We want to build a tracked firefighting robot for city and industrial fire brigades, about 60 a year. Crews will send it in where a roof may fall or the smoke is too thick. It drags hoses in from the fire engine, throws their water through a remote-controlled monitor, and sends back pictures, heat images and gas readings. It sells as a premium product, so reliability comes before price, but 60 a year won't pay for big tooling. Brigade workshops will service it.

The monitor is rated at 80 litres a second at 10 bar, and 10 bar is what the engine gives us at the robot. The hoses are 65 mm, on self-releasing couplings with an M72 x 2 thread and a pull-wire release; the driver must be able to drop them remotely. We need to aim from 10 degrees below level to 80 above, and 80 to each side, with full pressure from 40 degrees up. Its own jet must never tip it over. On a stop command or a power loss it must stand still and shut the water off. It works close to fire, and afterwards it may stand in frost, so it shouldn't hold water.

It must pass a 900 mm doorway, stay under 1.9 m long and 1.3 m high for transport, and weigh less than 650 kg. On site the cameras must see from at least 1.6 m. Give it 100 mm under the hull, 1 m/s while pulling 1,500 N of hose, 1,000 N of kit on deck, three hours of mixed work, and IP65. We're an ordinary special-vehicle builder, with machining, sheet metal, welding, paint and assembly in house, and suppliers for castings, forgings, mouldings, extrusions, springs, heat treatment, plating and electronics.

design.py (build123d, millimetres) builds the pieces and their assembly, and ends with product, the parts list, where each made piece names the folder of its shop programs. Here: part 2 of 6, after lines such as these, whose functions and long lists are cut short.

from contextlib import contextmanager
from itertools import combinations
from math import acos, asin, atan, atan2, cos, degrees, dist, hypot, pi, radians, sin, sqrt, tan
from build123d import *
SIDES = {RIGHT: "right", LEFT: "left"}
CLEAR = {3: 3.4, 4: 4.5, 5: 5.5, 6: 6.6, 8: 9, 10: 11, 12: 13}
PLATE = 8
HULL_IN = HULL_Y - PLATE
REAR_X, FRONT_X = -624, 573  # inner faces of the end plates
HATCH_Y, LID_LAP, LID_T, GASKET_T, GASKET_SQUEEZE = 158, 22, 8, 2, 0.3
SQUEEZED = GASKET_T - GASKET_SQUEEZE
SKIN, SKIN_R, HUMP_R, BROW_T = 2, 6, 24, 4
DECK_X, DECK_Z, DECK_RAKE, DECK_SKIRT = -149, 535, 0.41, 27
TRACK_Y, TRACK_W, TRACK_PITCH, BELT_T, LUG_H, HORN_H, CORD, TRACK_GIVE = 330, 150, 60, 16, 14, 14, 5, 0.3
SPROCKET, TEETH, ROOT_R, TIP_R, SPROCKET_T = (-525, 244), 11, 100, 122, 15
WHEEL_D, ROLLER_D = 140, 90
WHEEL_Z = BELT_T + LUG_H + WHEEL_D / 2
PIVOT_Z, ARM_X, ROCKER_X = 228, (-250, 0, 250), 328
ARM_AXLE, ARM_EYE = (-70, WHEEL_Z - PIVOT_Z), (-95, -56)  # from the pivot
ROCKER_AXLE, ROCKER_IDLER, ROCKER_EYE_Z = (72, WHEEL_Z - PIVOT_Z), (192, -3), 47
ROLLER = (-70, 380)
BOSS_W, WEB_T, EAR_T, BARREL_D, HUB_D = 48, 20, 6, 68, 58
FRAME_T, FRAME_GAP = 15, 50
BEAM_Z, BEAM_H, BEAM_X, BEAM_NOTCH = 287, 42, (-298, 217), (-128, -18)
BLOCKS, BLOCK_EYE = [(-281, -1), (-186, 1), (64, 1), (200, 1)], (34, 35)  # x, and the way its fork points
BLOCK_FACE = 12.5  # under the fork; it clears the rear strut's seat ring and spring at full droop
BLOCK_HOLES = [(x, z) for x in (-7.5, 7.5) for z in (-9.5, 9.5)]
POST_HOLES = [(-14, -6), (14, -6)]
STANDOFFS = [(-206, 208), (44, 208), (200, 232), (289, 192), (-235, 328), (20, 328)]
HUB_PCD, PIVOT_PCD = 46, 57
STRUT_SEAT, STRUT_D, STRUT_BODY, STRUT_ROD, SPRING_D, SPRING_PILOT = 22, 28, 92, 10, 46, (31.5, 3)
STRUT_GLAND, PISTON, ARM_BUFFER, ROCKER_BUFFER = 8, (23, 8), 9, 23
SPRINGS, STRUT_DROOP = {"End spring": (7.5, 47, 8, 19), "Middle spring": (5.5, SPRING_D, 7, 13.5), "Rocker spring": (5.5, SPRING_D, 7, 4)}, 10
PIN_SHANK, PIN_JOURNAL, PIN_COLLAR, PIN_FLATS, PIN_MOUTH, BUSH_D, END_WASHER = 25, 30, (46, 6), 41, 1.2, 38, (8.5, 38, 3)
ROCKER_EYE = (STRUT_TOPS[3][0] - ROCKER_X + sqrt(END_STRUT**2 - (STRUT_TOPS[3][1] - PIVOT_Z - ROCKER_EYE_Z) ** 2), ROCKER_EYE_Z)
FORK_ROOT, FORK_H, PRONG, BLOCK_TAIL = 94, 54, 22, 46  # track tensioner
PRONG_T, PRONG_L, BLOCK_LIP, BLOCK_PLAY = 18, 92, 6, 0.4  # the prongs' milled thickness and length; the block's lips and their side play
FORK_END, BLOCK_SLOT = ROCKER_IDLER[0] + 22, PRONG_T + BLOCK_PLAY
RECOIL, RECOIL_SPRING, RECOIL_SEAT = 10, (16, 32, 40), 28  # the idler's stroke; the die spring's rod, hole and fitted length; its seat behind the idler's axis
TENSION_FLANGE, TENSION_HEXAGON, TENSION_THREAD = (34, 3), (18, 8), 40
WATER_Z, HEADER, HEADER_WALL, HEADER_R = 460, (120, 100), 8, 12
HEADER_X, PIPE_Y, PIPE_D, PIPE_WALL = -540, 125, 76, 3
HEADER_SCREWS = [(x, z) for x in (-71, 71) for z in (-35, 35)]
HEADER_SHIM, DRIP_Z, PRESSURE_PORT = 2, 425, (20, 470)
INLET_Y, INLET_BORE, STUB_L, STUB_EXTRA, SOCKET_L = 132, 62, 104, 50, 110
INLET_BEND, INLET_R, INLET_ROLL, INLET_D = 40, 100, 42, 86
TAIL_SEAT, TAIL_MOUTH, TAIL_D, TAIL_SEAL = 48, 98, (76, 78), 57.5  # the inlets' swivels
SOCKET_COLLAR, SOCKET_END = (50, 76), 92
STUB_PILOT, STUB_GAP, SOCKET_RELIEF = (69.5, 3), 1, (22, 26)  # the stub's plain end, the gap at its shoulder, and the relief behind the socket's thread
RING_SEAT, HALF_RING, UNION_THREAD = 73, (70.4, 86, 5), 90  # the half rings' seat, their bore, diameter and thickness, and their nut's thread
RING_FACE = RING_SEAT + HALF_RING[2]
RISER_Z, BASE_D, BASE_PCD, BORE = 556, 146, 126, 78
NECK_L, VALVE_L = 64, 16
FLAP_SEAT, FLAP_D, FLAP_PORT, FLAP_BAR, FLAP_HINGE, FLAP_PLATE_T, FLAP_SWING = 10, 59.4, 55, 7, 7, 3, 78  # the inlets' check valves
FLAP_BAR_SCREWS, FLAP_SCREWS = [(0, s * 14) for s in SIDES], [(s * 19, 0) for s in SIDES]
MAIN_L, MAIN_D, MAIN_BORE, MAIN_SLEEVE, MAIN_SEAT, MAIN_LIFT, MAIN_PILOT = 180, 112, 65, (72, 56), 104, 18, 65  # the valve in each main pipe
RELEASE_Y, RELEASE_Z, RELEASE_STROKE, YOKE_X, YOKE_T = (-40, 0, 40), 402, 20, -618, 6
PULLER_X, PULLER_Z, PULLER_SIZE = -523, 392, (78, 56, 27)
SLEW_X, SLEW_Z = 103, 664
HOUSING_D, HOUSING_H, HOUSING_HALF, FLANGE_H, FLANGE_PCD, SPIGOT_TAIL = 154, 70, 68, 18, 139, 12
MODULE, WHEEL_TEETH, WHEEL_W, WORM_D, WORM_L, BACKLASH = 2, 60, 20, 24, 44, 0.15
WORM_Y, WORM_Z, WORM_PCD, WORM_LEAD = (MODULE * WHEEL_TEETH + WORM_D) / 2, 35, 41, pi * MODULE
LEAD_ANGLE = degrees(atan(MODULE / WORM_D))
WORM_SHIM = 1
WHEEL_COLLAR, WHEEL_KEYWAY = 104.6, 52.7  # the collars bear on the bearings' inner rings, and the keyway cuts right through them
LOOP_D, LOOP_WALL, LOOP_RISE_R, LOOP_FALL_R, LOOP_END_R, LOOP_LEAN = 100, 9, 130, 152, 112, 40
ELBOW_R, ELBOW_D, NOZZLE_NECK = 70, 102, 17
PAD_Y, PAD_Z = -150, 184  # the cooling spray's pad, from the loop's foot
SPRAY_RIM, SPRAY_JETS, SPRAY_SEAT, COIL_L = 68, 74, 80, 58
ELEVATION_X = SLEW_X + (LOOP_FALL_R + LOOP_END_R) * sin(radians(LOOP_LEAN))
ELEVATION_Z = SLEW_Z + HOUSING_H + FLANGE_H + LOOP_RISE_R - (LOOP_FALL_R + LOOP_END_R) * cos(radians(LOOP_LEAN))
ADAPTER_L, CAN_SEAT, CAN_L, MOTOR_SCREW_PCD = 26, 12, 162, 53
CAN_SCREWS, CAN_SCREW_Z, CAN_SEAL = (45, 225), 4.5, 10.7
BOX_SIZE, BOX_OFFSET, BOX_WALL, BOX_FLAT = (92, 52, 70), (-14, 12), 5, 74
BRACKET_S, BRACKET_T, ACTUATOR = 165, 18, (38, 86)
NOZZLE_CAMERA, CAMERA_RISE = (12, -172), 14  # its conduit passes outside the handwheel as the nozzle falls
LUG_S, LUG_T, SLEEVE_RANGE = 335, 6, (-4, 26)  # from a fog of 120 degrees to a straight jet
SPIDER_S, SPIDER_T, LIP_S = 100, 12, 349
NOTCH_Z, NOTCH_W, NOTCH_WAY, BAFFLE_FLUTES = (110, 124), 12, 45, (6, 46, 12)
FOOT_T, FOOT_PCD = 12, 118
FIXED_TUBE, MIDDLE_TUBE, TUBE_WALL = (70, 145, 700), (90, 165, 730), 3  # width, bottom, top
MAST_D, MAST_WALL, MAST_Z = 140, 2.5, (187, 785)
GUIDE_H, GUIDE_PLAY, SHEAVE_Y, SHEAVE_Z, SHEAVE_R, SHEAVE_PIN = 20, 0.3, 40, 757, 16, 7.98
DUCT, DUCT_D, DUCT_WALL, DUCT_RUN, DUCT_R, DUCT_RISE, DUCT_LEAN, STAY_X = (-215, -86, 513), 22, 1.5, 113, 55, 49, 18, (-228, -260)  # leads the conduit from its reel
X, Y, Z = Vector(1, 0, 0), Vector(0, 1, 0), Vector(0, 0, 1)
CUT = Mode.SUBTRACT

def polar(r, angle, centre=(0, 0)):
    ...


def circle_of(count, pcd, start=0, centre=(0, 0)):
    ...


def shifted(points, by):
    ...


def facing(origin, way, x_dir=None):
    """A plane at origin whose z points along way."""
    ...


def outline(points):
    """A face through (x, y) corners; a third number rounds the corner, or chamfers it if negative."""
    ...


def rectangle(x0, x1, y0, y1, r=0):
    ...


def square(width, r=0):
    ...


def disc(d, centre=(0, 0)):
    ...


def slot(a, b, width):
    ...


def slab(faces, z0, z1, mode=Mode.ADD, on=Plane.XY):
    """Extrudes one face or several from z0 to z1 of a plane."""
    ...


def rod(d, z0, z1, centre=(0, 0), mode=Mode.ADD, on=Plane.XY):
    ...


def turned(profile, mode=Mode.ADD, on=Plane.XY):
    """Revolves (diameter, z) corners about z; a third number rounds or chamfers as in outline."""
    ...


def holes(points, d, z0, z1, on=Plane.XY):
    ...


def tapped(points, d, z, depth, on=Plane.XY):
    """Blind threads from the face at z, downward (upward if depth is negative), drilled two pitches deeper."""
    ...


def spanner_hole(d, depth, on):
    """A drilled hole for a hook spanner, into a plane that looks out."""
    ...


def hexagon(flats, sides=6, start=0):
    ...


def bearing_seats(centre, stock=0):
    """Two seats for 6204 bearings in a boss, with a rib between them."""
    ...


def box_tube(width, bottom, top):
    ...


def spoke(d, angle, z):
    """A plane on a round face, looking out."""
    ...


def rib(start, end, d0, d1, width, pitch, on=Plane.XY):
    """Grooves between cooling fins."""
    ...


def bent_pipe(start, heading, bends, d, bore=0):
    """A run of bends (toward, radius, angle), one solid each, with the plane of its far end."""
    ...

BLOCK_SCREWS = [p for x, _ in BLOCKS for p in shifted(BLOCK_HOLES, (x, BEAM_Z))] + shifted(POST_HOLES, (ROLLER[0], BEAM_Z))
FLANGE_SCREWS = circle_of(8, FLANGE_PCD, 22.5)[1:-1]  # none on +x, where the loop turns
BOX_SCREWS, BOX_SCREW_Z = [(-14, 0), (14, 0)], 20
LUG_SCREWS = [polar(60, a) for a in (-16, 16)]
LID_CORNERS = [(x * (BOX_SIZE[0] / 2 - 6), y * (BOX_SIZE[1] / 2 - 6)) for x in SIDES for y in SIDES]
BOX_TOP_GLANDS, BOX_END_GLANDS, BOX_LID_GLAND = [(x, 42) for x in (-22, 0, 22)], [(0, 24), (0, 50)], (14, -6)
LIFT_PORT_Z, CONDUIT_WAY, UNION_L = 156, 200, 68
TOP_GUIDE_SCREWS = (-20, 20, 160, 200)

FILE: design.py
def make_sprocket():
    with BuildPart() as part:
        tooth = [(ROOT_R, -9.5, 5), (TIP_R, -2, 2), (TIP_R, 2, 2), (ROOT_R, 9.5, 5)]
        slab(outline([(*polar(r, a + 360 * k / TEETH), round_) for k in range(TEETH) for r, a, round_ in tooth]), -SPROCKET_T / 2, SPROCKET_T / 2)
        window = [(54, -11, 6), (86, -19, 7), (88, 0, 30), (86, 19, 7), (54, 11, 6)]
        slab([outline([(*polar(r, a + 60 * k + 30), round_) for r, a, round_ in window]) for k in range(6)], -SPROCKET_T, SPROCKET_T, CUT)
        holes([(0, 0)], 60.3, -SPROCKET_T, SPROCKET_T)
    return part.part


# Suspension: plates and arms are drawn in side view about their middle plane

def make_side_plate():
    with BuildPart() as part:
        top, belly, lobe = BEAM_Z + BEAM_H / 2, 254, 190
        lower = [p for x in ARM_X[:2] for p in ((x - 62, belly, 10), (x - 26, lobe, 20), (x + 62, lobe, 12), (x + 108, belly, 10))]
        nose = [(165, belly, 10), (196, 206, 10), (275, 170, 15), (305, 170, 15), (ROCKER_X + 40, 205, 25), (ROCKER_X + 30, 262, 20), (262, top, 20)]
        ears = [p for x, z in STANDOFFS[:3:-1] for p in ((x + 34, top, 5), (x + 20, z + 20, 12), (x - 20, z + 20, 12), (x - 34, top, 5))]
        slab(outline([(BEAM_X[0], top, 3), (BEAM_X[0], belly, 10), *lower[1:], *nose, *ears]), -FRAME_T / 2, FRAME_T / 2)
        half, mouth = FRAME_T / 2, PIN_SHANK + 2 * PIN_MOUTH
        for x in (*ARM_X, ROCKER_X):  # the countersinks clear the pins' fillets
            turned([(0, -half), (mouth, -half), (PIN_SHANK, PIN_MOUTH - half), (PIN_SHANK, half - PIN_MOUTH), (mouth, half), (0, half)], CUT, Plane((x, PIVOT_Z, 0)))
        holes(STANDOFFS, CLEAR[12], -FRAME_T, FRAME_T)
        holes(BLOCK_SCREWS, 6, -FRAME_T, FRAME_T)
    return part.part


def make_beam(side):
    with BuildPart() as part:
        low, top, notch = BEAM_Z - BEAM_H / 2, BEAM_Z + BEAM_H / 2, BEAM_Z + BEAM_H / 2 - 13
        slab(outline([(BEAM_X[0], low, 2), (BEAM_X[1], low, 2), (BEAM_X[1], top, 2), (BEAM_NOTCH[1], top, 1), (BEAM_NOTCH[1], notch, 2), (BEAM_NOTCH[0], notch, 2),
                      (BEAM_NOTCH[0], top, 1), (BEAM_X[0], top, 2)]), -FRAME_T / 2, FRAME_T / 2)
        holes(BLOCK_SCREWS, CLEAR[6], -FRAME_T, FRAME_T)
        holes(BLOCK_SCREWS, 11, -side * FRAME_T / 2, -side * (FRAME_T / 2 - 8))
    return part.part


def make_strut_block():
    with BuildPart() as part:
        (x, z), half = BLOCK_EYE, BEAM_H / 2
        slab(outline([(-14, -half, 2), (BLOCK_FACE, -half, 2), (BLOCK_FACE, z - 12, 6.5), (x + 12, z - 12, 11), (x + 12, z + 12, 11), (-14, z + 12, 3)]), -FRAME_GAP / 2, FRAME_GAP / 2)
        slab(rectangle(15, 70, -WEB_T / 2, WEB_T / 2, 6), -10, -60, CUT, Plane.XZ)
        holes(BLOCK_HOLES, CLEAR[6], -FRAME_GAP, FRAME_GAP)
        holes([BLOCK_EYE], 8.2, -FRAME_GAP, FRAME_GAP)
    return part.part


def make_pivot_barrel(stock=0):
    """Bored once it is welded into its arm; stock is what is left for that, here as in the other welded seats."""
    with BuildPart() as part:
        half, bore, lead = BOSS_W / 2, BUSH_D - 2 * stock, -0.5 - stock
        shroud, floor = PIN_COLLAR[0] + 2, PIN_COLLAR[1] - half  # over the pin's collar
        turned([(bore, floor), (shroud, floor), (shroud, -half, -0.5), (BARREL_D, -half, -0.5), (BARREL_D, half, -0.5), (bore, half, lead)])
        tapped(circle_of(6, PIVOT_PCD), 4, half, 11)
    return part.part


def make_wheel_hub(stock=0):
    """Bored once it is welded, parallel to the pivot."""
    with BuildPart() as part:
        turned([(0, -BOSS_W / 2), (HUB_D, -BOSS_W / 2, -0.5), (HUB_D, BOSS_W / 2, -0.5), (0, BOSS_W / 2)])
        bearing_seats((0, 0), stock)
    return part.part


def web(corners, axle):
    """The plate between an arm's pivot barrel and its wheel hub."""
    slab(outline(corners), -WEB_T / 2, WEB_T / 2)
    holes([(0, 0)], BARREL_D, -WEB_T, WEB_T)
    holes([axle], HUB_D, -WEB_T, WEB_T)


def make_swing_arm():
    with BuildPart() as part:
        across = degrees(atan2(ARM_AXLE[1], ARM_AXLE[0])) + 90
        web([polar(23, across), polar(21, across, ARM_AXLE), polar(-21, across, ARM_AXLE), polar(-23, across)], ARM_AXLE)
    return part.part


def ear(eye, root, width):
    way = degrees(atan2(eye[1] - root[1], eye[0] - root[0]))
    tip = polar(12, way, eye)
    slab(outline([(*polar(width / 2, way - 90, root), 2), (*polar(11, way - 90, tip), 10), (*polar(11, way + 90, tip), 10), (*polar(width / 2, way + 90, root), 2)]), -EAR_T / 2, EAR_T / 2)
    holes([eye], 8.2, -EAR_T, EAR_T)


def make_arm_ear():
    with BuildPart() as part:
        ear(ARM_EYE, (ARM_AXLE[0] * 0.58, ARM_AXLE[1] * 0.58), 42)
    return part.part


def make_rocker(milled=True):
    """Both sides of the prongs are milled in one set-up, so the idler block's play doesn't depend on the plate's thickness."""
    with BuildPart() as part:
        x, z = FORK_END, ROCKER_IDLER[1]
        low, high = z - FORK_H / 2, z + FORK_H / 2
        corners = [(-18, -14), (ROCKER_AXLE[0] - 18, ROCKER_AXLE[1] - 8), (ROCKER_AXLE[0] + 20, ROCKER_AXLE[1]), (104, low - PRONG, 25), (x, low - PRONG, -10), (x, low), (FORK_ROOT, low, 9), (FORK_ROOT, high, 9),
               (x, high), (x, high + PRONG, -10), (FORK_ROOT - 8, high + PRONG, 10), (FORK_ROOT - 26, 22, 15), (0, 22)]
        web(corners, ROCKER_AXLE)
        tapped([(z, 0)], 12, FORK_ROOT, TENSION_THREAD - 2, Plane.YZ)
        if milled:
            for s in SIDES:
                slab(rectangle(x - PRONG_L, x, z - FORK_H, z + FORK_H), s * PRONG_T / 2, s * WEB_T, CUT)
    return part.part


def make_rocker_ear():
    with BuildPart() as part:
        ear(ROCKER_EYE, (ROCKER_EYE[0] + 14, 2), 44)
    return part.part


def make_idler_block():
    """Slides, greased, in the rocker's fork; the recoil spring in its tail pushes it against the track"""
    with BuildPart() as part:
        half = FORK_H / 2 + BLOCK_LIP
        slab(outline([(-BLOCK_TAIL, -half, 3), (half, -half, half - 1), (half, half, half - 1), (-BLOCK_TAIL, half, 3)]), -BOSS_W / 2, BOSS_W / 2)
        for s in SIDES:
            slab(rectangle(-60, 60, s * (FORK_H / 2 - 0.15), s * 40), -BLOCK_SLOT / 2, BLOCK_SLOT / 2, CUT)
        bearing_seats((0, 0))
        holes([(0, 0)], RECOIL_SPRING[1] + 1, -BLOCK_TAIL, -RECOIL_SEAT, Plane.YZ)
    return part.part


TENSION_NECK = -TENSION_FLANGE[1] - TENSION_HEXAGON[1]


def make_tension_screw(flats=True):
    """z = 0 seats the recoil spring, and the stem's tip ends the idler's stroke. Hexagon and lock nut lie behind the idler's discs, open to a spanner from outside.
    It is set to 4 mm on the spring, for 380 N in the track. The rocker's full bump takes 9 mm more, and 1250 N"""
    with BuildPart() as part:
        (d, t), stem, tip, end = TENSION_FLANGE, RECOIL_SPRING[0] - 0.4, RECOIL_SPRING[2] - RECOIL, TENSION_NECK - TENSION_THREAD
        turned([(0, end), (12, end, -1), (12, TENSION_NECK - 3), (9.7, TENSION_NECK - 3), (9.7, TENSION_NECK), (22, TENSION_NECK), (22, -t), (d, -t), (d, 0), (stem, 0), (stem, tip, -1), (0, tip)])
        if flats:
            slab(Face(Wire.make_circle(d), [hexagon(TENSION_HEXAGON[0]).outer_wire()]), TENSION_NECK, -t, CUT)
    return part.part


def make_carrier_post():
    with BuildPart() as part:
        foot = BEAM_Z - ROLLER[1]
        with BuildSketch() as plan:
            add([rectangle(-23, 23, foot - BEAM_H / 2, 0, 2), disc(HUB_D - 1)])
            fillet([v for v in plan.vertices() if abs(abs(v.X) - 23) < 1e-4 and -25 < v.Y < -10], 9)
        extrude(amount=BOSS_W / 2, both=True)
        slab(rectangle(-23, 23, foot - BEAM_H / 2, foot + 8, 2), -FRAME_GAP / 2, FRAME_GAP / 2)
        bearing_seats((0, 0))
        holes(shifted(POST_HOLES, (0, foot)), CLEAR[6], -FRAME_GAP, FRAME_GAP)
    return part.part


PIN_THREAD = (-FRAME_T - 36, -FRAME_T - 2)


def pin_collar_face():
    return (disc(PIN_COLLAR[0]) & rectangle(-PIN_COLLAR[0], PIN_COLLAR[0], -PIN_FLATS / 2, PIN_FLATS / 2)).face()


def make_pivot_pin(flats=True):
    """Its M24 nut draws the collar on to the side plate with 100 kN, 105 MPa; the joint stays shut to 750 N m, against 220 in a skid turn and 660 at a kerb. A spanner holds the collar's flats"""
    with BuildPart() as part:
        (end, relief), (collar, t), seat, shank, journal = PIN_THREAD, PIN_COLLAR, 3 - FRAME_T, PIN_SHANK - 0.03, PIN_JOURNAL - 0.12
        turned([(0, end), (24, end, -1.5), (24, relief), (20, relief), (20, seat), (shank, seat, -0.5), (shank, 0, 1), (collar, 0), (collar, t), (journal, t, 1.2), (journal, FRAME_GAP, -0.7), (0, FRAME_GAP)])
        tapped([(0, 0)], 8, FRAME_GAP, 20)
        if flats:
            slab([rectangle(-collar, collar, s * PIN_FLATS / 2, s * collar) for s in SIDES], 0, t, CUT)
    return part.part


def make_pivot_bush():
    """Runs between the pin's collar and its end washer; z = 0 is the side plate's face."""
    with BuildPart() as part:
        a, b, d = PIN_COLLAR[1] + 0.1, FRAME_GAP - 0.1, BUSH_D + 0.07
        turned([(PIN_JOURNAL, a, -1.2), (d, a, -0.6), (d, b, -0.6), (PIN_JOURNAL, b, -1.2)])
    return part.part


def make_pivot_cap():
    with BuildPart() as part:
        room = END_WASHER[1] + 2
        turned([(room, 0, -0.5), (BARREL_D, 0, -0.5), (BARREL_D, 6, -1), (46, 6), (46, 15, -2), (0, 15), (0, 10), (room, 10)])
        holes(circle_of(6, PIVOT_PCD), CLEAR[4], 0, 6)
    return part.part


def make_axle():
    """Its seats are k5 for two bearings 6204."""
    with BuildPart() as part:
        half = [(26, BOSS_W / 2 - 14), (20.01, BOSS_W / 2 - 14), (20.01, 39, -0.7), (9.7, 39), (9.7, 42), (12, 42), (12, 64, -1), (0, 64)]
        turned([(p[0], -p[1], *p[2:]) for p in reversed(half)] + half)
    return part.part


def make_disc(d):
    """One of a wheel's twin discs; z = 0 bears on the bearing's inner ring, and a slinger keeps grit and the jet off the bearing's seal."""
    with BuildPart() as part:
        turned([(20.05, 0, -0.5), (27, 0), (27, 1), (HUB_D, 1), (HUB_D, 6), (d, 6, -1.5), (d, 34, -1.5), (66, 34), (66, 37, -1.5), (30, 37, -0.5), (30, 24), (13, 24), (13, 16), (20.05, 16)])
        turned([(66, 31), (d - 11, 31), (d - 11, 34), (66, 34)], CUT)
        tapped(circle_of(6, HUB_PCD), 4, 37, 10)
    return part.part


def make_hub_cap():
    with BuildPart() as part:
        turned([(24, -2), (29.9, -2, -0.5), (29.9, 0), (57, 0), (57, 5, -1), (35, 5), (35, 14, -2), (0, 14), (0, 8), (24, 8)])
        holes(circle_of(6, HUB_PCD), CLEAR[4], 0, 5)
    return part.part


def strut_eye():
    """A bushed eye for an M8 screw, on its stem."""
    rod(19, -WEB_T / 2 + 0.2, WEB_T / 2 - 0.2, on=Plane.XZ)
    rod(16, 0, STRUT_SEAT - 5)
    holes([(0, 0)], 8.1, -WEB_T, WEB_T, Plane.XZ)


def spring_seat(bore):
    d, height = SPRING_PILOT
    turned([(bore, STRUT_SEAT - 5), (SPRING_D, STRUT_SEAT - 5, -1), (SPRING_D, STRUT_SEAT), (d, STRUT_SEAT), (d, STRUT_SEAT + height, -1), (bore, STRUT_SEAT + height)])


def make_strut_barrel():
    """The oil-filled body of a bought shock absorber, threaded M28 x 1.5; the rod leaves it through a closed gland."""
    with BuildPart() as part:
        gland = STRUT_BODY - STRUT_GLAND
        strut_eye()
        turned([(0, STRUT_SEAT - 6), (STRUT_D, STRUT_SEAT - 6, -1), (STRUT_D, STRUT_BODY, -1), (STRUT_ROD + 0.1, STRUT_BODY), (STRUT_ROD + 0.1, gland), (PISTON[0], gland), (PISTON[0], STRUT_SEAT), (0, STRUT_SEAT)])
    return part.part


def make_strut_rod(strut, droop):
    """Drawn out by droop, its piston meets the gland: this is the arm's rebound stop. The piston's valves are left out"""
    with BuildPart() as part:
        under = strut + droop - STRUT_BODY + STRUT_GLAND
        strut_eye()
        spring_seat(0)
        rod(STRUT_ROD, STRUT_SEAT, under)
        rod(PISTON[0] - 0.1, under, under + PISTON[1])
    return part.part


def make_preload_ring():
    with BuildPart() as part:
        spring_seat(STRUT_D)
    return part.part


def make_buffer(length):
    with BuildPart() as part:
        turned([(STRUT_ROD, 0), (STRUT_D - 1, 0), (STRUT_D - 1, length, 3), (STRUT_ROD, length)])
    return part.part


def make_spring(name, strut):
    with BuildPart() as part:
        (wire, d), length = SPRINGS[name][:2], strut - 2 * STRUT_SEAT
        turned([(d - 2 * wire, 0), (d, 0), (d, length), (d - 2 * wire, length)])
    return part.part


ROAD_WHEELS = [(x + ARM_AXLE[0], WHEEL_Z) for x in ARM_X] + [(ROCKER_X + ROCKER_AXLE[0], WHEEL_Z)]
IDLER = (ROCKER_X + ROCKER_IDLER[0], PIVOT_Z + ROCKER_IDLER[1])
TRACK_ROUND = [(SPROCKET, ROOT_R), *[(centre, WHEEL_D / 2 - TRACK_GIVE) for centre in (ROAD_WHEELS[0], ROAD_WHEELS[-1], IDLER)], (ROLLER, ROLLER_D / 2 - TRACK_GIVE)]


def track_line(out):
    """The loop at a distance out from the track's inner face; it starts where the track meets the sprocket."""
    ways = [degrees(atan2(b[1] - a[1], b[0] - a[0]) - acos((ra - rb) / dist(a, b))) for (a, ra), (b, rb) in zip(TRACK_ROUND, TRACK_ROUND[1:] + TRACK_ROUND[:1])]
    edges = []
    for k, (centre, r) in enumerate(TRACK_ROUND):
        on, wrap, (after, r_after) = ways[k - 1], (ways[k] - ways[k - 1]) % 360, TRACK_ROUND[(k + 1) % len(ways)]
        edges += [Edge.make_three_point_arc(*(polar(r + out, on + wrap * f, centre) for f in (0, 0.5, 1))), Edge.make_line(polar(r + out, ways[k], centre), polar(r_after + out, ways[k], after))]
    return edges, ways[-1]


def spread(points, widths):
    """A clockwise outline with each of its sides moved out by its own width."""
    outs = [Z.cross(Vector(b) - Vector(a)).normalized() for a, b in zip(points, points[1:] + points[:1])]
    return [Vector(p) + Z.cross(outs[k - 1] * widths[k] - outs[k] * widths[k - 1]) / outs[k - 1].cross(outs[k]).Z for k, p in enumerate(points)]


def make_track():
    with BuildPart() as part:
        slab(Face(Wire(track_line(BELT_T)[0]), [Wire(track_line(0)[0])]), -TRACK_W / 2, TRACK_W / 2)
        cord = track_line(CORD)[0]
        length = sum(edge.length for edge in cord)
        links = round(length / TRACK_PITCH)

        def station(link):
            s = link % links * length / links
            for edge in cord:
                if s <= edge.length:
                    return Plane(edge.position_at(s / edge.length), x_dir=edge.tangent_at(s / edge.length), z_dir=edge.tangent_at(s / edge.length).cross(Z))
                s -= edge.length

        tread = [(-16, 74), (-6, 74), (2, 48), (17, 40), (15, 31), (3, 35), (1, 17), (-9, 17), (-8, 46)]
        root = [(p.X, p.Y) for p in spread(tread, (0.5, 6.5, 6.5, 5.5, 4.5, 6, 5, 6, 6))]  # each flank is flat, with its own slope
        base, top, extra = BELT_T - CORD - 5, BELT_T - CORD + LUG_H + 2 * TRACK_GIVE, []
        for s in SIDES:
            foot, crown = ([(x, s * y, z) for x, y in plan[::s]] for plan, z in ((root, base), (tread, top)))
            flanks = [(foot[k], foot[k - 1], crown[k - 1], crown[k]) for k in range(len(tread))]
            lug = Solid(Shell([Face(Wire.make_polygon(corners)) for corners in (foot, crown[::-1], *flanks)]))
            horn = Solid.extrude(outline([(-14, -CORD + 3), (-7, -CORD - HORN_H), (7, -CORD - HORN_H), (14, -CORD + 3)]).moved(Plane.XZ.offset(-s * 10).location), Y * s * 16)
            extra += [lug.moved(station(k + 0.5 + 0.12 * s).location) for k in range(links)] + [horn.moved(station(k + 0.5).location) for k in range(links)]
        add(extra)
        window = Solid.make_box(38, SPROCKET_T + 3, 28, Plane((-19, -SPROCKET_T / 2 - 1.5, -CORD - 4)))
        add([window.moved(station(k).location) for k in range(links)], mode=CUT)
        slab(rectangle(REAR_X, FRONT_X, -10, 0), -TRACK_W, TRACK_W, CUT)  # the lugs that the floor flattens
    return part.part


# Waterway: three inlets, a ring main round the mast, and the monitor's riser

HEADER_HALF = HULL_IN - HEADER_SHIM - PLATE


def make_header(front):
    with BuildPart() as part:
        (w, h), wall = HEADER, HEADER_WALL
        slab(rectangle(-w / 2, w / 2, -h / 2, h / 2, HEADER_R), -HEADER_HALF, HEADER_HALF, on=Plane.XZ)
        slab(rectangle(wall - w / 2, w / 2 - wall, wall - h / 2, h / 2 - wall, HEADER_R - wall), -HEADER_HALF, HEADER_HALF, CUT, Plane.XZ)
        holes([(s * PIPE_Y, 0) for s in SIDES], PIPE_D - 2 * PIPE_WALL, 0, -w if front else w, Plane.YZ)
        if front:
            holes([(0, 0)], BORE, 0, h)
            holes([(PRESSURE_PORT[0], PRESSURE_PORT[1] - WATER_Z)], 20, 0, -w, Plane.YZ)
        else:
            holes([(y, 0) for y in (-INLET_Y, 0, INLET_Y)], INLET_BORE, 0, -w, Plane.YZ)
    return part.part


def header_end_face():
    return rectangle(-82, 82, -HEADER[1] / 2 - 2, HEADER[1] / 2 + 2, 5)


def make_header_end():
    """Takes a drip valve level with the header's floor, so that the waterway empties itself on either slope."""
    with BuildPart() as part:
        slab(header_end_face(), -PLATE / 2, PLATE / 2)
        holes(HEADER_SCREWS, 8, -PLATE, PLATE)
        holes([(0, DRIP_Z - WATER_Z)], 16, -PLATE, PLATE)
    return part.part


def make_header_shim():
    """Its thickness, 0.5 to 4, is chosen to fill what the two weldments leave between manifold and wall."""
    with BuildPart() as part:
        slab(header_end_face(), -HEADER_SHIM / 2, HEADER_SHIM / 2)
        holes(HEADER_SCREWS, CLEAR[8], -HEADER_SHIM, HEADER_SHIM)
        holes([(0, DRIP_Z - WATER_Z)], 26, -HEADER_SHIM, HEADER_SHIM)
    return part.part


def make_main_pipe():
    with BuildPart() as part:
        length, bore = SLEW_X - HEADER_X - HEADER[0] - MAIN_L, PIPE_D - 2 * PIPE_WALL
        turned([(bore, 0), (PIPE_D, 0), (PIPE_D, length), (bore, length)])
    return part.part


def make_stub(length, piloted=True):
    """A pipe end with an M72 x 2 thread. Its pilot enters the socket's plain bore, which walls in the check valve's O-ring; its shoulder stays clear, so the socket tightens on the valve alone"""
    with BuildPart() as part:
        (d, pilot), shoulder = STUB_PILOT, length - 28 - STUB_GAP * piloted
        end = [(72, length - pilot - 1.3), (d, length - pilot), (d, length)] if piloted else [(72, length, -1.3)]
        turned([(INLET_BORE, 0), (80, 0), (80, shoulder, -0.5), (68.8, shoulder), (68.8, length - 24), (72, length - 24), *end, (INLET_BORE, length)])
    return part.part


def make_inlet_socket():
    """Screwed home on its own, it clamps the check valve on the stub at whatever angle it stops; a union nut in its mouth then holds the elbow's tail."""
    with BuildPart() as part:
        seat, (seal, guide) = 28 + VALVE_L, TAIL_D
        (a, b), room, (thread, plain) = SOCKET_COLLAR, HALF_RING[1] + 0.6, SOCKET_RELIEF
        turned([(72, 0), (88, 0, -1), (88, 34), (93, 34, -1), (93, 45), (86, 45), (86, a), (104, a, -1), (104, b, -1), (98, b), (98, SOCKET_END, -0.5), (UNION_THREAD, SOCKET_END), (UNION_THREAD, RING_FACE + 2),
                (UNION_THREAD + 0.6, RING_FACE + 2), (UNION_THREAD + 0.6, RING_FACE - 1.5), (room, RING_FACE - 1.5), (room, RING_SEAT), (guide, RING_SEAT), (seal, RING_SEAT - 3),
                (seal, TAIL_SEAT), (INLET_BORE, TAIL_SEAT), (INLET_BORE, seat), (69.8, seat), (69.8, plain, -0.5), (72.6, plain), (72.6, thread), (72, thread)])
        holes(circle_of(12, 115), 16, a, b)
    return part.part


UNION_SPANNER = [(3, 5, spoke(98, angle, SOCKET_END + 3.2)) for angle in (0, 180)]


def make_inlet_tail():
    """Swivels in the socket, greased, on a radial O-ring. The flank of its groove bears on two half rings: 4.5 kN on 610 mm2 at 10 bar. Drawn from the socket's end"""
    with BuildPart() as part:
        (seal, guide), floor, flank = (d - 0.2 for d in TAIL_D), HALF_RING[0] - 0.6, RING_FACE - HALF_RING[2] - 0.1
        turned([(INLET_BORE, TAIL_SEAT + 0.8), (seal, TAIL_SEAT + 0.8, -1), (seal, TAIL_SEAL - 2.3), (70.4, TAIL_SEAL - 2.3), (70.4, TAIL_SEAL + 2.3), (seal, TAIL_SEAL + 2.3), (seal, flank),
                (floor, flank), (floor, RING_FACE + 0.2), (guide, RING_FACE + 0.2, -0.5), (guide, TAIL_MOUTH + 1), (INLET_D, TAIL_MOUTH + 1), (INLET_D, SOCKET_L), (INLET_BORE, SOCKET_L)])
    return part.part


def make_half_ring():
    with BuildPart() as part:
        bore, d, t = HALF_RING
        turned([(bore, 0), (d, 0), (d, t), (bore, t)])
        slab(rectangle(-d, 0.5, -d, d), 0, t, CUT)
    return part.part


def make_union_nut(drilled=True):
    """Slides on to the tail before the half rings, and guides it; screwed into the socket, it clamps the rings on their seat."""
    with BuildPart() as part:
        relief, head, bore = SOCKET_END - 3, SOCKET_END + 0.5, TAIL_D[1]
        turned([(bore, RING_FACE, -0.5), (UNION_THREAD, RING_FACE, -1), (UNION_THREAD, relief), (UNION_THREAD - 2.4, relief), (UNION_THREAD - 2.4, head), (98, head, -0.5), (98, TAIL_MOUTH, -0.5), (bore, TAIL_MOUTH, -0.5)])
        for hole in UNION_SPANNER * drilled:
            spanner_hole(*hole)
    return part.part


def flap_ports():
    with BuildSketch(mode=Mode.PRIVATE) as ports:
        Circle(FLAP_PORT / 2)
        Rectangle(FLAP_BAR + 1, FLAP_PORT, mode=CUT)
        fillet([v for v in ports.vertices() if abs(v.Y) > 1], 3.5)
    return list(ports.faces())

def make_check_valve(ported=True):
    """The seat of a two-flap valve, with a step for an O-ring at each end; the water comes from +z"""
    with BuildPart() as part:
        face = [(FLAP_D + 1, 0), (65, 0), (65, 1.4), (69.6, 1.4)]
        turned([(0, FLAP_SEAT), (FLAP_D + 1, FLAP_SEAT), *face, *[(d, VALVE_L - z) for d, z in face[:0:-1]], (0, VALVE_L)])
        if ported:
            slab(flap_ports(), FLAP_SEAT, VALVE_L, CUT)
            holes(FLAP_BAR_SCREWS, 3, FLAP_SEAT, VALVE_L)
    return part.part


def make_valve_flap():
    """Sheet rubber with a cloth insert: seal, hinge and closing spring of both flaps"""
    with BuildPart() as part:
        rod(FLAP_D, 0, GASKET_T)
        holes(FLAP_BAR_SCREWS, CLEAR[3], 0, GASKET_T)
        holes(FLAP_SCREWS, 4.2, 0, GASKET_T)
    return part.part


def make_flap_plate():
    """Backs one flap, and laps 2 mm over the rim of its port"""
    with BuildPart() as part:
        slab((disc(FLAP_D - 0.4) & rectangle(FLAP_HINGE + 2.2, FLAP_D, -FLAP_D, FLAP_D)).face(), 0, FLAP_PLATE_T)
        holes(FLAP_SCREWS[1:], 4, 0, FLAP_PLATE_T)
    return part.part


def make_flap_bar():
    """Clamps the rubber on the seat, and stops the open flaps"""
    with BuildPart() as part:
        slab(rectangle(-FLAP_BAR / 2, FLAP_BAR / 2, 1 - FLAP_D / 2, FLAP_D / 2 - 1, 1.5), 0, FLAP_PLATE_T)
        holes(FLAP_BAR_SCREWS, CLEAR[3], 0, FLAP_PLATE_T)
    return part.part


def make_release_yoke():
    """Pulls the three release wires by their nipples"""
    with BuildPart() as part:
        half, rise = RELEASE_Y[-1] + 8, RELEASE_Z - PULLER_Z
        slab(outline([(-10, -10, 4), (10, -10, 4), (half, rise - 6, 3), (half, rise + 5, 3), (-half, rise + 5, 3), (-half, rise - 6, 3)]), 0, YOKE_T)
        holes([(0, 0)], CLEAR[6], 0, YOKE_T)
        holes([(y, rise) for y in RELEASE_Y], 2.5, 0, YOKE_T)
    return part.part


INLET_MIDDLE = Plane((INLET_R * (1 - cos(radians(INLET_BEND / 2))), 0, INLET_R * sin(radians(INLET_BEND / 2)))).rotated((0, INLET_BEND / 2, 0))
INLET_PLUGS = [facing(INLET_MIDDLE.origin + way * 54, way) for way in (Y, -Y, -INLET_MIDDLE.x_dir)]


def inlet_run(d):
    return bent_pipe((0, 0, 0), Z, [(X, INLET_R, INLET_BEND)], d)


def make_inlet_elbow(cored=True):
    with BuildPart() as part:
        add(inlet_run(INLET_D)[0])
        turned([(0, -17), (INLET_D - 4, -17), (100, -7, 8), (100, 7, 8), (INLET_D - 4, 17), (0, 17)], on=INLET_MIDDLE)
        for plane in INLET_PLUGS:
            turned([(0, -16), (28, -16), (24, 0), (0, 0)], on=plane)
        if cored:
            add(inlet_run(INLET_BORE)[0], mode=CUT)
            for plane in INLET_PLUGS:
                tapped([(0, 0)], 12, 0, 12.5, plane)
    return part.part


def make_riser():
    with BuildPart() as part:
        height, ledge = (z - WATER_Z - HEADER[1] / 2 for z in (RISER_Z, DECK_Z - SKIN))
        turned([(BORE, 0), (98, 0), (98, 18), (BASE_D + 16, 18, -1), (BASE_D + 16, ledge, -0.5), (BASE_D, ledge), (BASE_D, height, -1), (BORE, height, -0.5)])
        tapped(circle_of(8, BASE_PCD, 22.5), 8, height, 15)
    return part.part


def make_base_gasket():
    with BuildPart() as part:
        turned([(BORE + 2, 0), (BASE_D - 1, 0), (BASE_D - 1, GASKET_T), (BORE + 2, GASKET_T)])
        holes(circle_of(8, BASE_PCD, 22.5), CLEAR[8], 0, GASKET_T)
    return part.part


# Monitor

BASE_Z = RISER_Z + SQUEEZED


def make_monitor_base():
    with BuildPart() as part:
        height = SLEW_Z - SPIGOT_TAIL - BASE_Z
        turned([(BORE, 0, -0.5), (BASE_D, 0, -1), (BASE_D, 12, -1), (104, 12, 2), (104, height), (BORE, height)])
        holes(circle_of(8, BASE_PCD, 22.5), CLEAR[8], 0, 12)
    return part.part


def make_spigot(stock=0):
    """Carries two four-point bearings with the worm wheel between them; their seat is finished after welding. Its nose clears the seal's bore by 0.25"""
    with BuildPart() as part:
        seat = 100 + 2 * stock
        turned([(BORE, -SPIGOT_TAIL), (106, -SPIGOT_TAIL), (106, 8), (seat, 8), (seat, 62), (96.5, 62), (96.5, 65.1), (seat, 65.1), (seat, 73, -0.7 - stock), (91.5, 73), (91.5, 76), (86.4, 76), (86.4, 80.6),
                (91.5, 80.6), (91.5, 84, -1), (BORE, 84)])
        slab(slot((0, WORM_Z - 8), (0, WORM_Z + 8), 6), 46.5, 52, CUT, Plane.YZ)
    return part.part


def worm_plane(way, at=0):
    """In a gear housing: z along the worm, x toward the wheel."""
    return facing((way * at, WORM_Y, WORM_Z), X * way, -Y)


def make_gear_housing():
    with BuildPart() as part:
        round_part = disc(HOUSING_D) & rectangle(-HOUSING_HALF - 5, HOUSING_HALF + 5, -BOX_FLAT, HOUSING_D)
        with BuildSketch() as plan:
            add([round_part.face(), rectangle(-HOUSING_HALF, HOUSING_HALF, 0, WORM_Y + 27, 1.5)])
            fillet([v for v in plan.vertices() if abs(abs(v.X) - HOUSING_HALF) < 1e-4 and 20 < v.Y < 50], 10.5)
        slab(plan.face(), 8, HOUSING_H - 8)
        slab(round_part.face(), 0, HOUSING_H)
        turned([(0, 0), (107, 0), (107, 6), (118, 6), (118, 8), (124.96, 8), (124.96, HOUSING_H - 1), (126.96, HOUSING_H), (0, HOUSING_H)], CUT)
        turned([(0, -HOUSING_HALF), (33, -HOUSING_HALF), (32, 0.5 - HOUSING_HALF), (32, HOUSING_HALF - 0.5), (33, HOUSING_HALF), (0, HOUSING_HALF)], CUT, worm_plane(1))
        tapped(circle_of(8, FLANGE_PCD, 22.5), 6, HOUSING_H, 12)
        for way in SIDES:
            tapped(circle_of(4, WORM_PCD, 45), 4, 0, 11.5, worm_plane(way, HOUSING_HALF))
        tapped(shifted(BOX_SCREWS, (0, BOX_SCREW_Z)), 5, BOX_FLAT, 8.5, Plane.XZ)
    return part.part


def make_worm_wheel():
    """Before it is fitted, a gashed and hardened worm beds each flank 0.1 deep at the housing's centre distance: 17 mm2 a tooth then bear, 130 MPa at the rated torque"""
    with BuildPart() as part:
        pitch, pressure = MODULE * WHEEL_TEETH / 2, radians(20)
        base, root, tip = pitch * cos(pressure), pitch - 1.2 * MODULE, pitch + MODULE

        def flank(r):
            return degrees((WORM_LEAD / 2 - BACKLASH) / (2 * pitch) + tan(pressure) - pressure - tan(acos(base / r)) + acos(base / r))

        twist, edges = degrees(WHEEL_W * tan(radians(LEAD_ANGLE)) / pitch), []
        for k in range(WHEEL_TEETH):
            a, step = 360 * k / WHEEL_TEETH - twist / 2, 360 / WHEEL_TEETH
            up, down = ([polar(r, a + s * flank(r)) for r in (root, pitch, tip)] for s in SIDES)
            edges += [Edge.make_three_point_arc(*up), Edge.make_line(up[2], down[2]), Edge.make_three_point_arc(*down[::-1]), Edge.make_line(down[0], polar(root, a + step - flank(root)))]
        add(Solid.extrude_linear_with_rotation(Face(Wire(edges)), (0, 0, 0), (0, 0, WHEEL_W), twist).moved(Pos(0, 0, -WHEEL_W / 2)))
        rod(WHEEL_COLLAR, -14, 14)
        turned([(0, -14), (101, -14), (100.1, -13.5), (100.1, 13.5), (101, 14), (0, 14)], CUT)
        slab(rectangle(0, WHEEL_KEYWAY, -3, 3), -14, 14, CUT)
    return part.part


WORM_ROOT, WORM_FLAT = WORM_D - 2.5 * MODULE, 94
WORM_GAP = WORM_LEAD / 2 - 2.5 * MODULE * tan(radians(20))  # the groove's width at its root


WORM_SEAT, WORM_JOURNAL, WORM_STUB, WORM_END = HOUSING_HALF - 12, 15.01, 11.98, 110


def make_worm(cut=True, stock=0):
    """Its thread is induction hardened; the bearing seats and the seal's track are ground afterwards."""
    with BuildPart() as part:
        seat, half, tip, journal, stub = WORM_SEAT, WORM_L / 2, WORM_D + 2 * MODULE, WORM_JOURNAL + 2 * stock, WORM_STUB + 2 * stock
        turned([(0, -seat - 16), (journal, -seat - 16, -0.7 - stock), (journal, -seat), (18.6, -seat), (18.6, -half), (tip, -half), (tip, half), (18.6, half), (18.6, seat), (journal, seat),
                (journal, seat + 10, -0.7 - stock), (stub, seat + 10), (stub, WORM_END, -0.7 - stock), (0, WORM_END)])
        if cut:
            wide = WORM_GAP / 2 + (tip + 1 - WORM_ROOT) / 2 * tan(radians(20))
            section = Face(Wire.make_polygon([(WORM_ROOT / 2, 0, -WORM_GAP / 2), (tip / 2 + 0.5, 0, -wide), (tip / 2 + 0.5, 0, wide), (WORM_ROOT / 2, 0, WORM_GAP / 2)]))
            groove = Solid.sweep(section, Wire([Edge.make_helix(WORM_LEAD, WORM_LEAD, WORM_D / 2)]), is_frenet=True)
            for k in range(-4, 4):
                add(groove.moved(Pos(0, 0, k * WORM_LEAD)), mode=CUT)
            slab(rectangle(-10, 10, -2, 2), -seat - 16, -seat - 10, CUT)  # takes the gearmotor's tang
            slab(rectangle(-8, 8, WORM_FLAT - 5, WORM_FLAT + 5), 5, 8, CUT, Plane.YZ)
    return part.part


def make_worm_cap():
    with BuildPart() as part:
        turned([(26, -3), (31.95, -3, -0.5), (31.95, WORM_SHIM), (50, WORM_SHIM), (50, 8, -1), (30, 8), (30, 14, -1), (22, 14, -0.5), (22, 9), (12.6, 9), (12.6, 0), (26, 0)])
        holes(circle_of(4, WORM_PCD, 45), CLEAR[4], 0, 8)
    return part.part


def make_worm_shim():
    """The gap under the cap is measured, and the shim chosen from 0.4 to 1.4 and lapped, to leave the worm's two bearings 0 to 0.02 of end float"""
    with BuildPart() as part:
        turned([(32.4, 0), (50, 0), (50, WORM_SHIM), (32.4, WORM_SHIM)])
        holes(circle_of(4, WORM_PCD, 45), CLEAR[4], 0, WORM_SHIM)
    return part.part


def make_handwheel(d):
    with BuildPart() as part:
        turned([(12, 0, -0.5), (26, 0, -1), (26, 22), (d, 22, 5), (d, 42, 5), (d - 22, 42, -2), (d - 22, 32), (12, 32)])
        holes([(0, 10)], 6, 0, 14, Plane.YZ)
    return part.part


def make_motor_adapter():
    with BuildPart() as part:
        seal = CAN_SEAT + CAN_SEAL
        turned([(26, -3), (31.95, -3, -0.5), (31.95, 0), (50, 0), (50, 8), (78, 8, -1), (78, CAN_SEAT), (69.9, CAN_SEAT), (69.9, CAN_SEAT + 8, -0.5), (67.9, CAN_SEAT + 8), (67.9, seal - 1.2), (65, seal - 1.2),
                (65, seal + 1.2), (67.9, seal + 1.2), (67.9, ADAPTER_L, -0.7), (22, ADAPTER_L, -0.5), (22, 0), (26, 0)])
        holes(circle_of(4, WORM_PCD, 45), CLEAR[4], 0, ADAPTER_L)
        holes(circle_of(4, WORM_PCD, 45), 8, 20, ADAPTER_L)
        tapped(circle_of(4, MOTOR_SCREW_PCD), 4, ADAPTER_L, 9)
        for angle in CAN_SCREWS:
            tapped([(0, 0)], 4, 0, 7.5, spoke(69.9, angle + 90, CAN_SEAT + CAN_SCREW_Z))
    return part.part


CAN_PORT = facing((36, 0, CAN_L - 21), X)


def make_motor_can(flats=True):
    """Slides straight on over the motor while the lead is drawn through its gland; two screws clock it."""
    with BuildPart() as part:
        turned([(70, 0, -0.5), (78, 0, -0.5), (78, CAN_L, -1.5), (0, CAN_L), (0, CAN_L - 8), (62, CAN_L - 8), (62, CAN_L - 34), (65, CAN_L - 34), (65, 14.5), (68, 14.5), (68, 9.2), (70, 8.2)])
        rib(42, CAN_L - 34, 71, 78, 4, 7.5)
        if flats:
            slab(Face(Wire.make_circle(45), [hexagon(72, 8, 22.5).outer_wire()]), CAN_L - 32, CAN_L, CUT)
            holes([(0, 0)], 12, -12, 0, CAN_PORT)
            for angle in CAN_SCREWS:
                holes([(0, 0)], CLEAR[4], -6, 0, spoke(78, angle, CAN_SCREW_Z))
    return part.part


def make_loop_flange(stock=0):
    """Its pilot and the seal's bore are finished in one set-up after welding."""
    with BuildPart() as part:
        pilot, bore = 124.9 + 2 * stock, 92 - 2 * stock
        turned([(118, -8), (pilot, -8, -0.7 - stock), (pilot, 0), (HOUSING_D, 0, -0.5), (HOUSING_D, 11, -1), (LOOP_D + 6, 11), (LOOP_D + 6, FLANGE_H, -2), (LOOP_D - 2 * LOOP_WALL, FLANGE_H),
                (LOOP_D - 2 * LOOP_WALL, 15), (bore, 15), (bore, 3.5, -1 - stock), (102, 3.5), (102, 0), (118, 0)])
        holes(FLANGE_SCREWS, CLEAR[6], 0, 11)
    return part.part


LOOP_FALL = Vector(sin(radians(LOOP_LEAN)), 0, -cos(radians(LOOP_LEAN)))
LOOP_BENDS = [(-Y, LOOP_RISE_R, 90), (LOOP_FALL, LOOP_FALL_R, 90), (Y, LOOP_END_R, 90)]
LOOP_FOOT = Vector(SLEW_X, 0, SLEW_Z + HOUSING_H + FLANGE_H)
DRAIN = Vector(ELEVATION_X - 1, -190, ELEVATION_Z - LOOP_D / 2 - 5) - LOOP_FOOT  # at the loop's lowest point, clear of the flange's weld


def make_monitor_loop(cored=True):
    with BuildPart() as part:
        add(bent_pipe((0, 0, 0), Z, LOOP_BENDS, LOOP_D)[0])
        slab(rectangle(-24, 24, PAD_Y - 24, PAD_Y + 62, 12), LOOP_RISE_R + 10, PAD_Z)
        turned([(0, 0), (28, 0, -1), (30, 30), (0, 30)], on=Plane(DRAIN))
        if cored:
            add(bent_pipe((0, 0, 0), Z, LOOP_BENDS, LOOP_D - 2 * LOOP_WALL)[0], mode=CUT)
            holes([(0, PAD_Y)], 20, LOOP_RISE_R + 20, PAD_Z)
            holes([(DRAIN.X, DRAIN.Y)], 16, DRAIN.Z, DRAIN.Z + 50)
    return part.part


def elbow_run(d, bore=0):
    return bent_pipe((0, -ELBOW_R, 0), Y, [(Z, ELBOW_R, 90)], d, bore)


def make_outlet_elbow():
    with BuildPart() as part:
        add(elbow_run(ELBOW_D, BORE)[0])
    return part.part


BOX_PORTS = [facing((x, BOX_SIZE[1] / 2, z), Y) for x, z in BOX_TOP_GLANDS] + [facing((-BOX_SIZE[0] / 2, y, z), -X) for y, z in BOX_END_GLANDS]
BOX_THREADS = (12, 12, 12, 16, 12)  # the large gland takes the lead from the hull
BOX_HOLES = shifted(BOX_SCREWS, (-BOX_OFFSET[0], BOX_SCREW_Z - BOX_OFFSET[1]))


def make_junction_box():
    with BuildPart() as part:
        w, h, d = BOX_SIZE
        slab(rectangle(-w / 2, w / 2, -h / 2, h / 2, 4), 0, d)
        slab(rectangle(BOX_WALL - w / 2, w / 2 - BOX_WALL, BOX_WALL - h / 2, h / 2 - BOX_WALL, 13), BOX_WALL, d, CUT)
        holes(BOX_HOLES, CLEAR[5], 0, BOX_WALL)
        tapped(LID_CORNERS, 4, d, 10)
        for port, thread in zip(BOX_PORTS, BOX_THREADS):
            holes([(0, 0)], thread, -BOX_WALL - 2, 0, port)
    return part.part


def make_junction_gasket():
    with BuildPart() as part:
        w, h, _ = BOX_SIZE
        slab(rectangle(-w / 2, w / 2, -h / 2, h / 2, 4), 0, GASKET_T)
        slab(rectangle(BOX_WALL - w / 2, w / 2 - BOX_WALL, BOX_WALL - h / 2, h / 2 - BOX_WALL, 13), 0, GASKET_T, CUT)
        holes(LID_CORNERS, CLEAR[4], 0, GASKET_T)
    return part.part


def make_junction_lid():
    with BuildPart() as part:
        slab(rectangle(-BOX_SIZE[0] / 2, BOX_SIZE[0] / 2, -BOX_SIZE[1] / 2, BOX_SIZE[1] / 2, 4), 0, 4)
        holes(LID_CORNERS, CLEAR[4], 0, 4)
        holes([BOX_LID_GLAND], 20, 0, 4)
    return part.part


def make_spray_head():
    """Six jets of 2 mm, 35 L/min at 10 bar, strike the inside of its cap."""
    with BuildPart() as part:
        neck = SPRAY_JETS - 4
        turned([(10, -12), (20, -12, -1), (20, -3), (17.6, -3), (17.6, 0), (26, 0), (26, 14), (40, 14, -3), (40, 29), (43, 29, -0.5), (43, 34, -1), (35, 34), (35, neck, -2), (20, neck), (20, SPRAY_SEAT), (7.7, SPRAY_SEAT),
                (7.7, SPRAY_SEAT + 3), (10, SPRAY_SEAT + 3), (10, SPRAY_SEAT + 12, -1), (0, SPRAY_SEAT + 12), (0, SPRAY_JETS + 2), (10, SPRAY_JETS + 2)])
        for angle in range(0, 360, 60):
            holes([(0, 0)], 2, -7, 0, spoke(20, angle, SPRAY_JETS))
    return part.part


CAP_SPANNER = (8, 8, spoke(56, 0, 90))


def make_spray_cap(drilled=True):
    """Its cone spreads the jets into an umbrella that falls at 45 degrees, under the cameras, on covers and tracks."""
    with BuildPart() as part:
        turned([(54, SPRAY_RIM), (56, SPRAY_RIM), (56, 103, -2), (0, 103), (0, SPRAY_SEAT), (54 - 2 * (SPRAY_SEAT - SPRAY_RIM), SPRAY_SEAT)])
        if drilled:
            tapped([(0, 0)], 10, SPRAY_SEAT, -15)
            spanner_hole(*CAP_SPANNER)
    return part.part


# Nozzle: z runs along it

def make_nozzle_adapter():
    with BuildPart() as part:
        turned([(BORE, ELBOW_R - NOZZLE_NECK), (ELBOW_D, ELBOW_R - NOZZLE_NECK), (ELBOW_D, 80), (86.8, 80), (86.8, 84), (90, 84), (90, SPIDER_S, -1.3), (BORE, SPIDER_S)])
    return part.part


def make_nozzle_body():
    with BuildPart() as part:
        seat, foot, step = BRACKET_S + BRACKET_T + 22, 80 + SQUEEZED, SPIDER_S + SPIDER_T
        turned([(90, foot), (112, foot, -2), (112, 122, -3), (102, 122), (102, 143), (99, 143), (99, 146), (102, 146), (102, BRACKET_S), (94, BRACKET_S), (94, seat, -1), (79.9, seat), (79.9, 300), (74.4, 300),
                (74.4, 304.6), (79.9, 304.6), (79.9, LIP_S, -1), (64, LIP_S), (64, step + 20), (BORE, step), (87.8, step), (87.8, SPIDER_S + 3), (90.6, SPIDER_S + 3),
                (90.6, SPIDER_S), (90, SPIDER_S)])
        for angle in range(0, 360, 90):
            slab(slot((NOTCH_Z[0], 0), (NOTCH_Z[1], 0), NOTCH_W), -3, 0, CUT, spoke(112, angle, 0))  # for a hook spanner
    return part.part


def spider_windows():
    window = [(16, -42, 3.5), (38, -53, 3.5), (39.5, -18, 12), (39.5, 18, 12), (38, 53, 3.5), (16, 42, 3.5)]
    return [outline([(*polar(r, a + 120 * k), round_) for r, a, round_ in window]) for k in range(3)]


def make_spider():
    """Holds the baffle's stem in the stream"""
    with BuildPart() as part:
        rod(87.4, 0, SPIDER_T)
        slab(spider_windows(), 0, SPIDER_T, CUT)
        holes([(0, 0)], 12.5, 0, SPIDER_T)
    return part.part


def make_baffle():
    """Leaves 1900 mm2 at the lip and round its rim, for 80 L/s at 10 bar"""
    with BuildPart() as part:
        turned([(0, LIP_S), (20, LIP_S), (63, LIP_S + 12), (63, LIP_S + 17, -1), (40, LIP_S + 17), (40, 384, -2), (22, 384), (22, 395, -2), (0, 395)])
        tapped([(0, 0)], 12, LIP_S, -24)
        holes(circle_of(*BAFFLE_FLUTES[:2]), BAFFLE_FLUTES[2], LIP_S + 17, 384)
    return part.part


SLEEVE_SPANNER = (5, 6, spoke(136, 200, 350))


def make_spray_sleeve():
    with BuildPart() as part:
        start, step = BRACKET_S + BRACKET_T + 22 - SLEEVE_RANGE[0], LUG_S + LUG_T
        turned([(80, start, -1), (92, start, -1), (92, 282), (106, 282, -1.5), (106, step), (136, step, -2), (136, 378, -2), (130, 378), (80, 363.6)])
        rib(358, 374, 134, 136, 2, 4)
        tapped(LUG_SCREWS, 4, step, -10)
        spanner_hole(*SLEEVE_SPANNER)
    return part.part


def make_sleeve_lug():
    with BuildPart() as part:
        reach = hypot(*ACTUATOR)
        slab(outline([(40, -24), (64, -24, 5), (reach + 11, -9, 8), (reach + 11, 9, 8), (64, 24, 5), (40, 24)]), 0, LUG_T)
        holes([(0, 0)], 106.4, 0, LUG_T)
        holes(LUG_SCREWS, CLEAR[4], 0, LUG_T)
        holes([(reach, 0)], CLEAR[6], 0, LUG_T)
    return part.part


ACTUATOR_WAY = degrees(atan2(ACTUATOR[1], ACTUATOR[0]))
ACTUATOR_SCREWS = circle_of(2, 34, ACTUATOR_WAY + 90, ACTUATOR)
BRACKET_SET_SCREWS = [facing((*polar(r, a, centre), rise + BRACKET_T / 2), (*polar(1, a), 0), Z)
                      for r, centre, rise, angles in ((47, (0, 0), 0, (170, -25)), (30, NOZZLE_CAMERA, CAMERA_RISE, (-125, -45))) for a in angles]


def make_nozzle_bracket():
    with BuildPart() as part:
        with BuildSketch() as plan:
            add([disc(110), disc(76, NOZZLE_CAMERA), slot((0, 0), NOZZLE_CAMERA, 34), rectangle(0, hypot(*ACTUATOR) + 27, -27, 27, 6).rotate(Axis.Z, ACTUATOR_WAY)])
            fillet([v for v in plan.vertices() if abs(hypot(v.X, v.Y) - 55) < 1e-4 and abs(v.Y) > 5 or abs(dist((v.X, v.Y), NOZZLE_CAMERA) - 38) < 1e-4 and v.Y > NOZZLE_CAMERA[1] + 5], 7)
        extrude(amount=BRACKET_T + CAMERA_RISE)
        slab(rectangle(-150, 150, -80, 150), BRACKET_T, BRACKET_T + CAMERA_RISE, CUT)
        slab(rectangle(-150, 150, -250, -115), 0, CAMERA_RISE, CUT)
        holes([(0, 0)], 94.1, 0, BRACKET_T)
        holes([NOZZLE_CAMERA], 60.1, 0, BRACKET_T + CAMERA_RISE)
        holes(ACTUATOR_SCREWS, CLEAR[5], 0, BRACKET_T)
        holes([ACTUATOR], 9, 0, BRACKET_T)  # for the actuator's cable
        for plane in BRACKET_SET_SCREWS:
            holes([(0, 0)], 6, -2, 9, plane)
    return part.part


# Mast: drawn about its axis, at the heights of the lowered mast
# The guides are greased. Their outlines are milled to the measured tubes of each mast, by the cutter's offset, to keep GUIDE_PLAY; they grow only 0.1 mm more than the tubes in 100 K.

def seam_relief(width, z0, z1):
    """Clears the weld bead inside a square tube."""
    holes([(0, s * (width / 2 + 7.5)) for s in SIDES], 18, z0, z1)


def make_mast_foot():
    with BuildPart() as part:
        rod(MAST_D, 0, FOOT_T)
        holes(circle_of(4, FOOT_PCD, 45), 8, 0, FOOT_T)
        holes([(0, 0)], 13, 0, FOOT_T)
    return part.part


def make_fixed_tube():
    with BuildPart() as part:
        box_tube(*FIXED_TUBE)
        holes([(0, FIXED_TUBE[2] - 8)], CLEAR[4], -50, 50, Plane.YZ)
        holes([(0, LIFT_PORT_Z)], 11, 0, 50, Plane.YZ)
    return part.part


def make_middle_tube():
    with BuildPart() as part:
        box_tube(*MIDDLE_TUBE)
        holes([(0, MIDDLE_TUBE[2] - 8), (0, MIDDLE_TUBE[1] + GUIDE_H / 2)], CLEAR[4], -50, 50, Plane.YZ)
        holes([(0, FIXED_TUBE[2] - 8)], 9, -50, 50, Plane.YZ)  # reaches the fixed guide's screws
    return part.part


TOP_TUBE_SCREWS = [spoke(MAST_D, a, MAST_Z[0] + GUIDE_H / 2) for a in TOP_GUIDE_SCREWS]


def make_top_tube():
    with BuildPart() as part:
        bore = MAST_D - 2 * MAST_WALL
        turned([(bore, MAST_Z[0]), (MAST_D, MAST_Z[0]), (MAST_D, MAST_Z[1]), (bore, MAST_Z[1])])
        for plane in TOP_TUBE_SCREWS:
            holes([(0, 0)], CLEAR[4], -4, 0, plane)
    return part.part


def make_fixed_guide():
    with BuildPart() as part:
        inside, top = FIXED_TUBE[0] - 2 * TUBE_WALL, FIXED_TUBE[2]
        slab(square(inside - 0.4, TUBE_WALL + 0.5), top - 15, top)
        slab(square(MIDDLE_TUBE[0] - 2 * TUBE_WALL - 2 * GUIDE_PLAY, 6), top, top + 12)
        holes([(0, 0)], 28, top - 15, top + 12)
        seam_relief(inside - 0.4, top - 15, top)
        seam_relief(MIDDLE_TUBE[0] - 2 * TUBE_WALL - 2 * GUIDE_PLAY, top, top + 12)
        tapped([(0, s * (SHEAVE_Y - SHEAVE_R)) for s in SIDES], 5, top + 12, 14)
        holes([(0, top - 8)], 4, -40, 40, Plane.YZ)
    return part.part


def make_middle_guide():
    with BuildPart() as part:
        bottom = MIDDLE_TUBE[1]
        slab(square(MIDDLE_TUBE[0] - 2 * TUBE_WALL - 0.4, TUBE_WALL + 0.5), bottom, bottom + GUIDE_H)
        slab(square(FIXED_TUBE[0] + 2 * GUIDE_PLAY, 5.5), bottom, bottom + GUIDE_H, CUT)
        seam_relief(MIDDLE_TUBE[0] - 2 * TUBE_WALL - 0.4, bottom, bottom + GUIDE_H)
        holes([(0, bottom + GUIDE_H / 2)], 4, -50, 50, Plane.YZ)
    return part.part


def make_top_guide():
    with BuildPart() as part:
        bottom = MAST_Z[0]
        rod(MAST_D - 2 * MAST_WALL - 2 * GUIDE_PLAY, bottom, bottom + GUIDE_H)
        slab(square(MIDDLE_TUBE[0] + 2 * GUIDE_PLAY, 5.5), bottom, bottom + GUIDE_H, CUT)
        holes([(0, s * (SHEAVE_Y + SHEAVE_R)) for s in SIDES], 5, bottom, bottom + GUIDE_H)
        for plane in TOP_TUBE_SCREWS:
            tapped([(0, 0)], 4, 0, 14, plane)
    return part.part


SHEAVE_TOP, SHEAVE_SCREWS = SHEAVE_Z + 18, [(12.5, s * SHEAVE_Y) for s in SIDES]


def make_sheave_block():
    """Guides the top tube, takes the lift's rod and carries both rope sheaves; their plain pins slip through reamed holes and bearings, and a set screw holds each."""
    with BuildPart() as part:
        top = MIDDLE_TUBE[2]
        rod(MAST_D - 2 * MAST_WALL - 2 * GUIDE_PLAY, top, SHEAVE_TOP)
        slab([rectangle(a * 20, a * 90, b * 28, b * 90, 7) for a in SIDES for b in SIDES], top + 10, SHEAVE_TOP, CUT)
        slab(square(MIDDLE_TUBE[0] - 2 * TUBE_WALL - 0.4, TUBE_WALL + 0.5), top - 15, top)
        slab([slot((0, s * 21), (0, s * 90), 11) for s in SIDES], top - 15, SHEAVE_TOP, CUT)
        holes([(0, 0)], CLEAR[10], top - 15, SHEAVE_TOP)
        holes([(0, 0)], 18, top + 10, SHEAVE_TOP)
        holes([(s * SHEAVE_Y, SHEAVE_Z) for s in SIDES], 8, -20, 20, Plane.YZ)
        holes(SHEAVE_SCREWS, 6, SHEAVE_Z, SHEAVE_TOP)
        for s in SIDES:
            tapped([(0, 0)], 4, 0, 12, facing((s * (MIDDLE_TUBE[0] / 2 - TUBE_WALL), 0, top - 8), X * s))
    return part.part


def make_conduit_duct():
    with BuildPart() as part:
        bore = DUCT_D - 2 * DUCT_WALL
        bend, mouth = bent_pipe((0, 0, DUCT_RUN), Z, [(X, DUCT_R, 90)], DUCT_D, bore)
        add(bend)
        for length, plane in ((DUCT_RUN, Plane.XY), (DUCT_RISE, mouth)):
            turned([(bore, 0), (DUCT_D, 0), (DUCT_D, length), (bore, length)], on=plane)
    return part.part
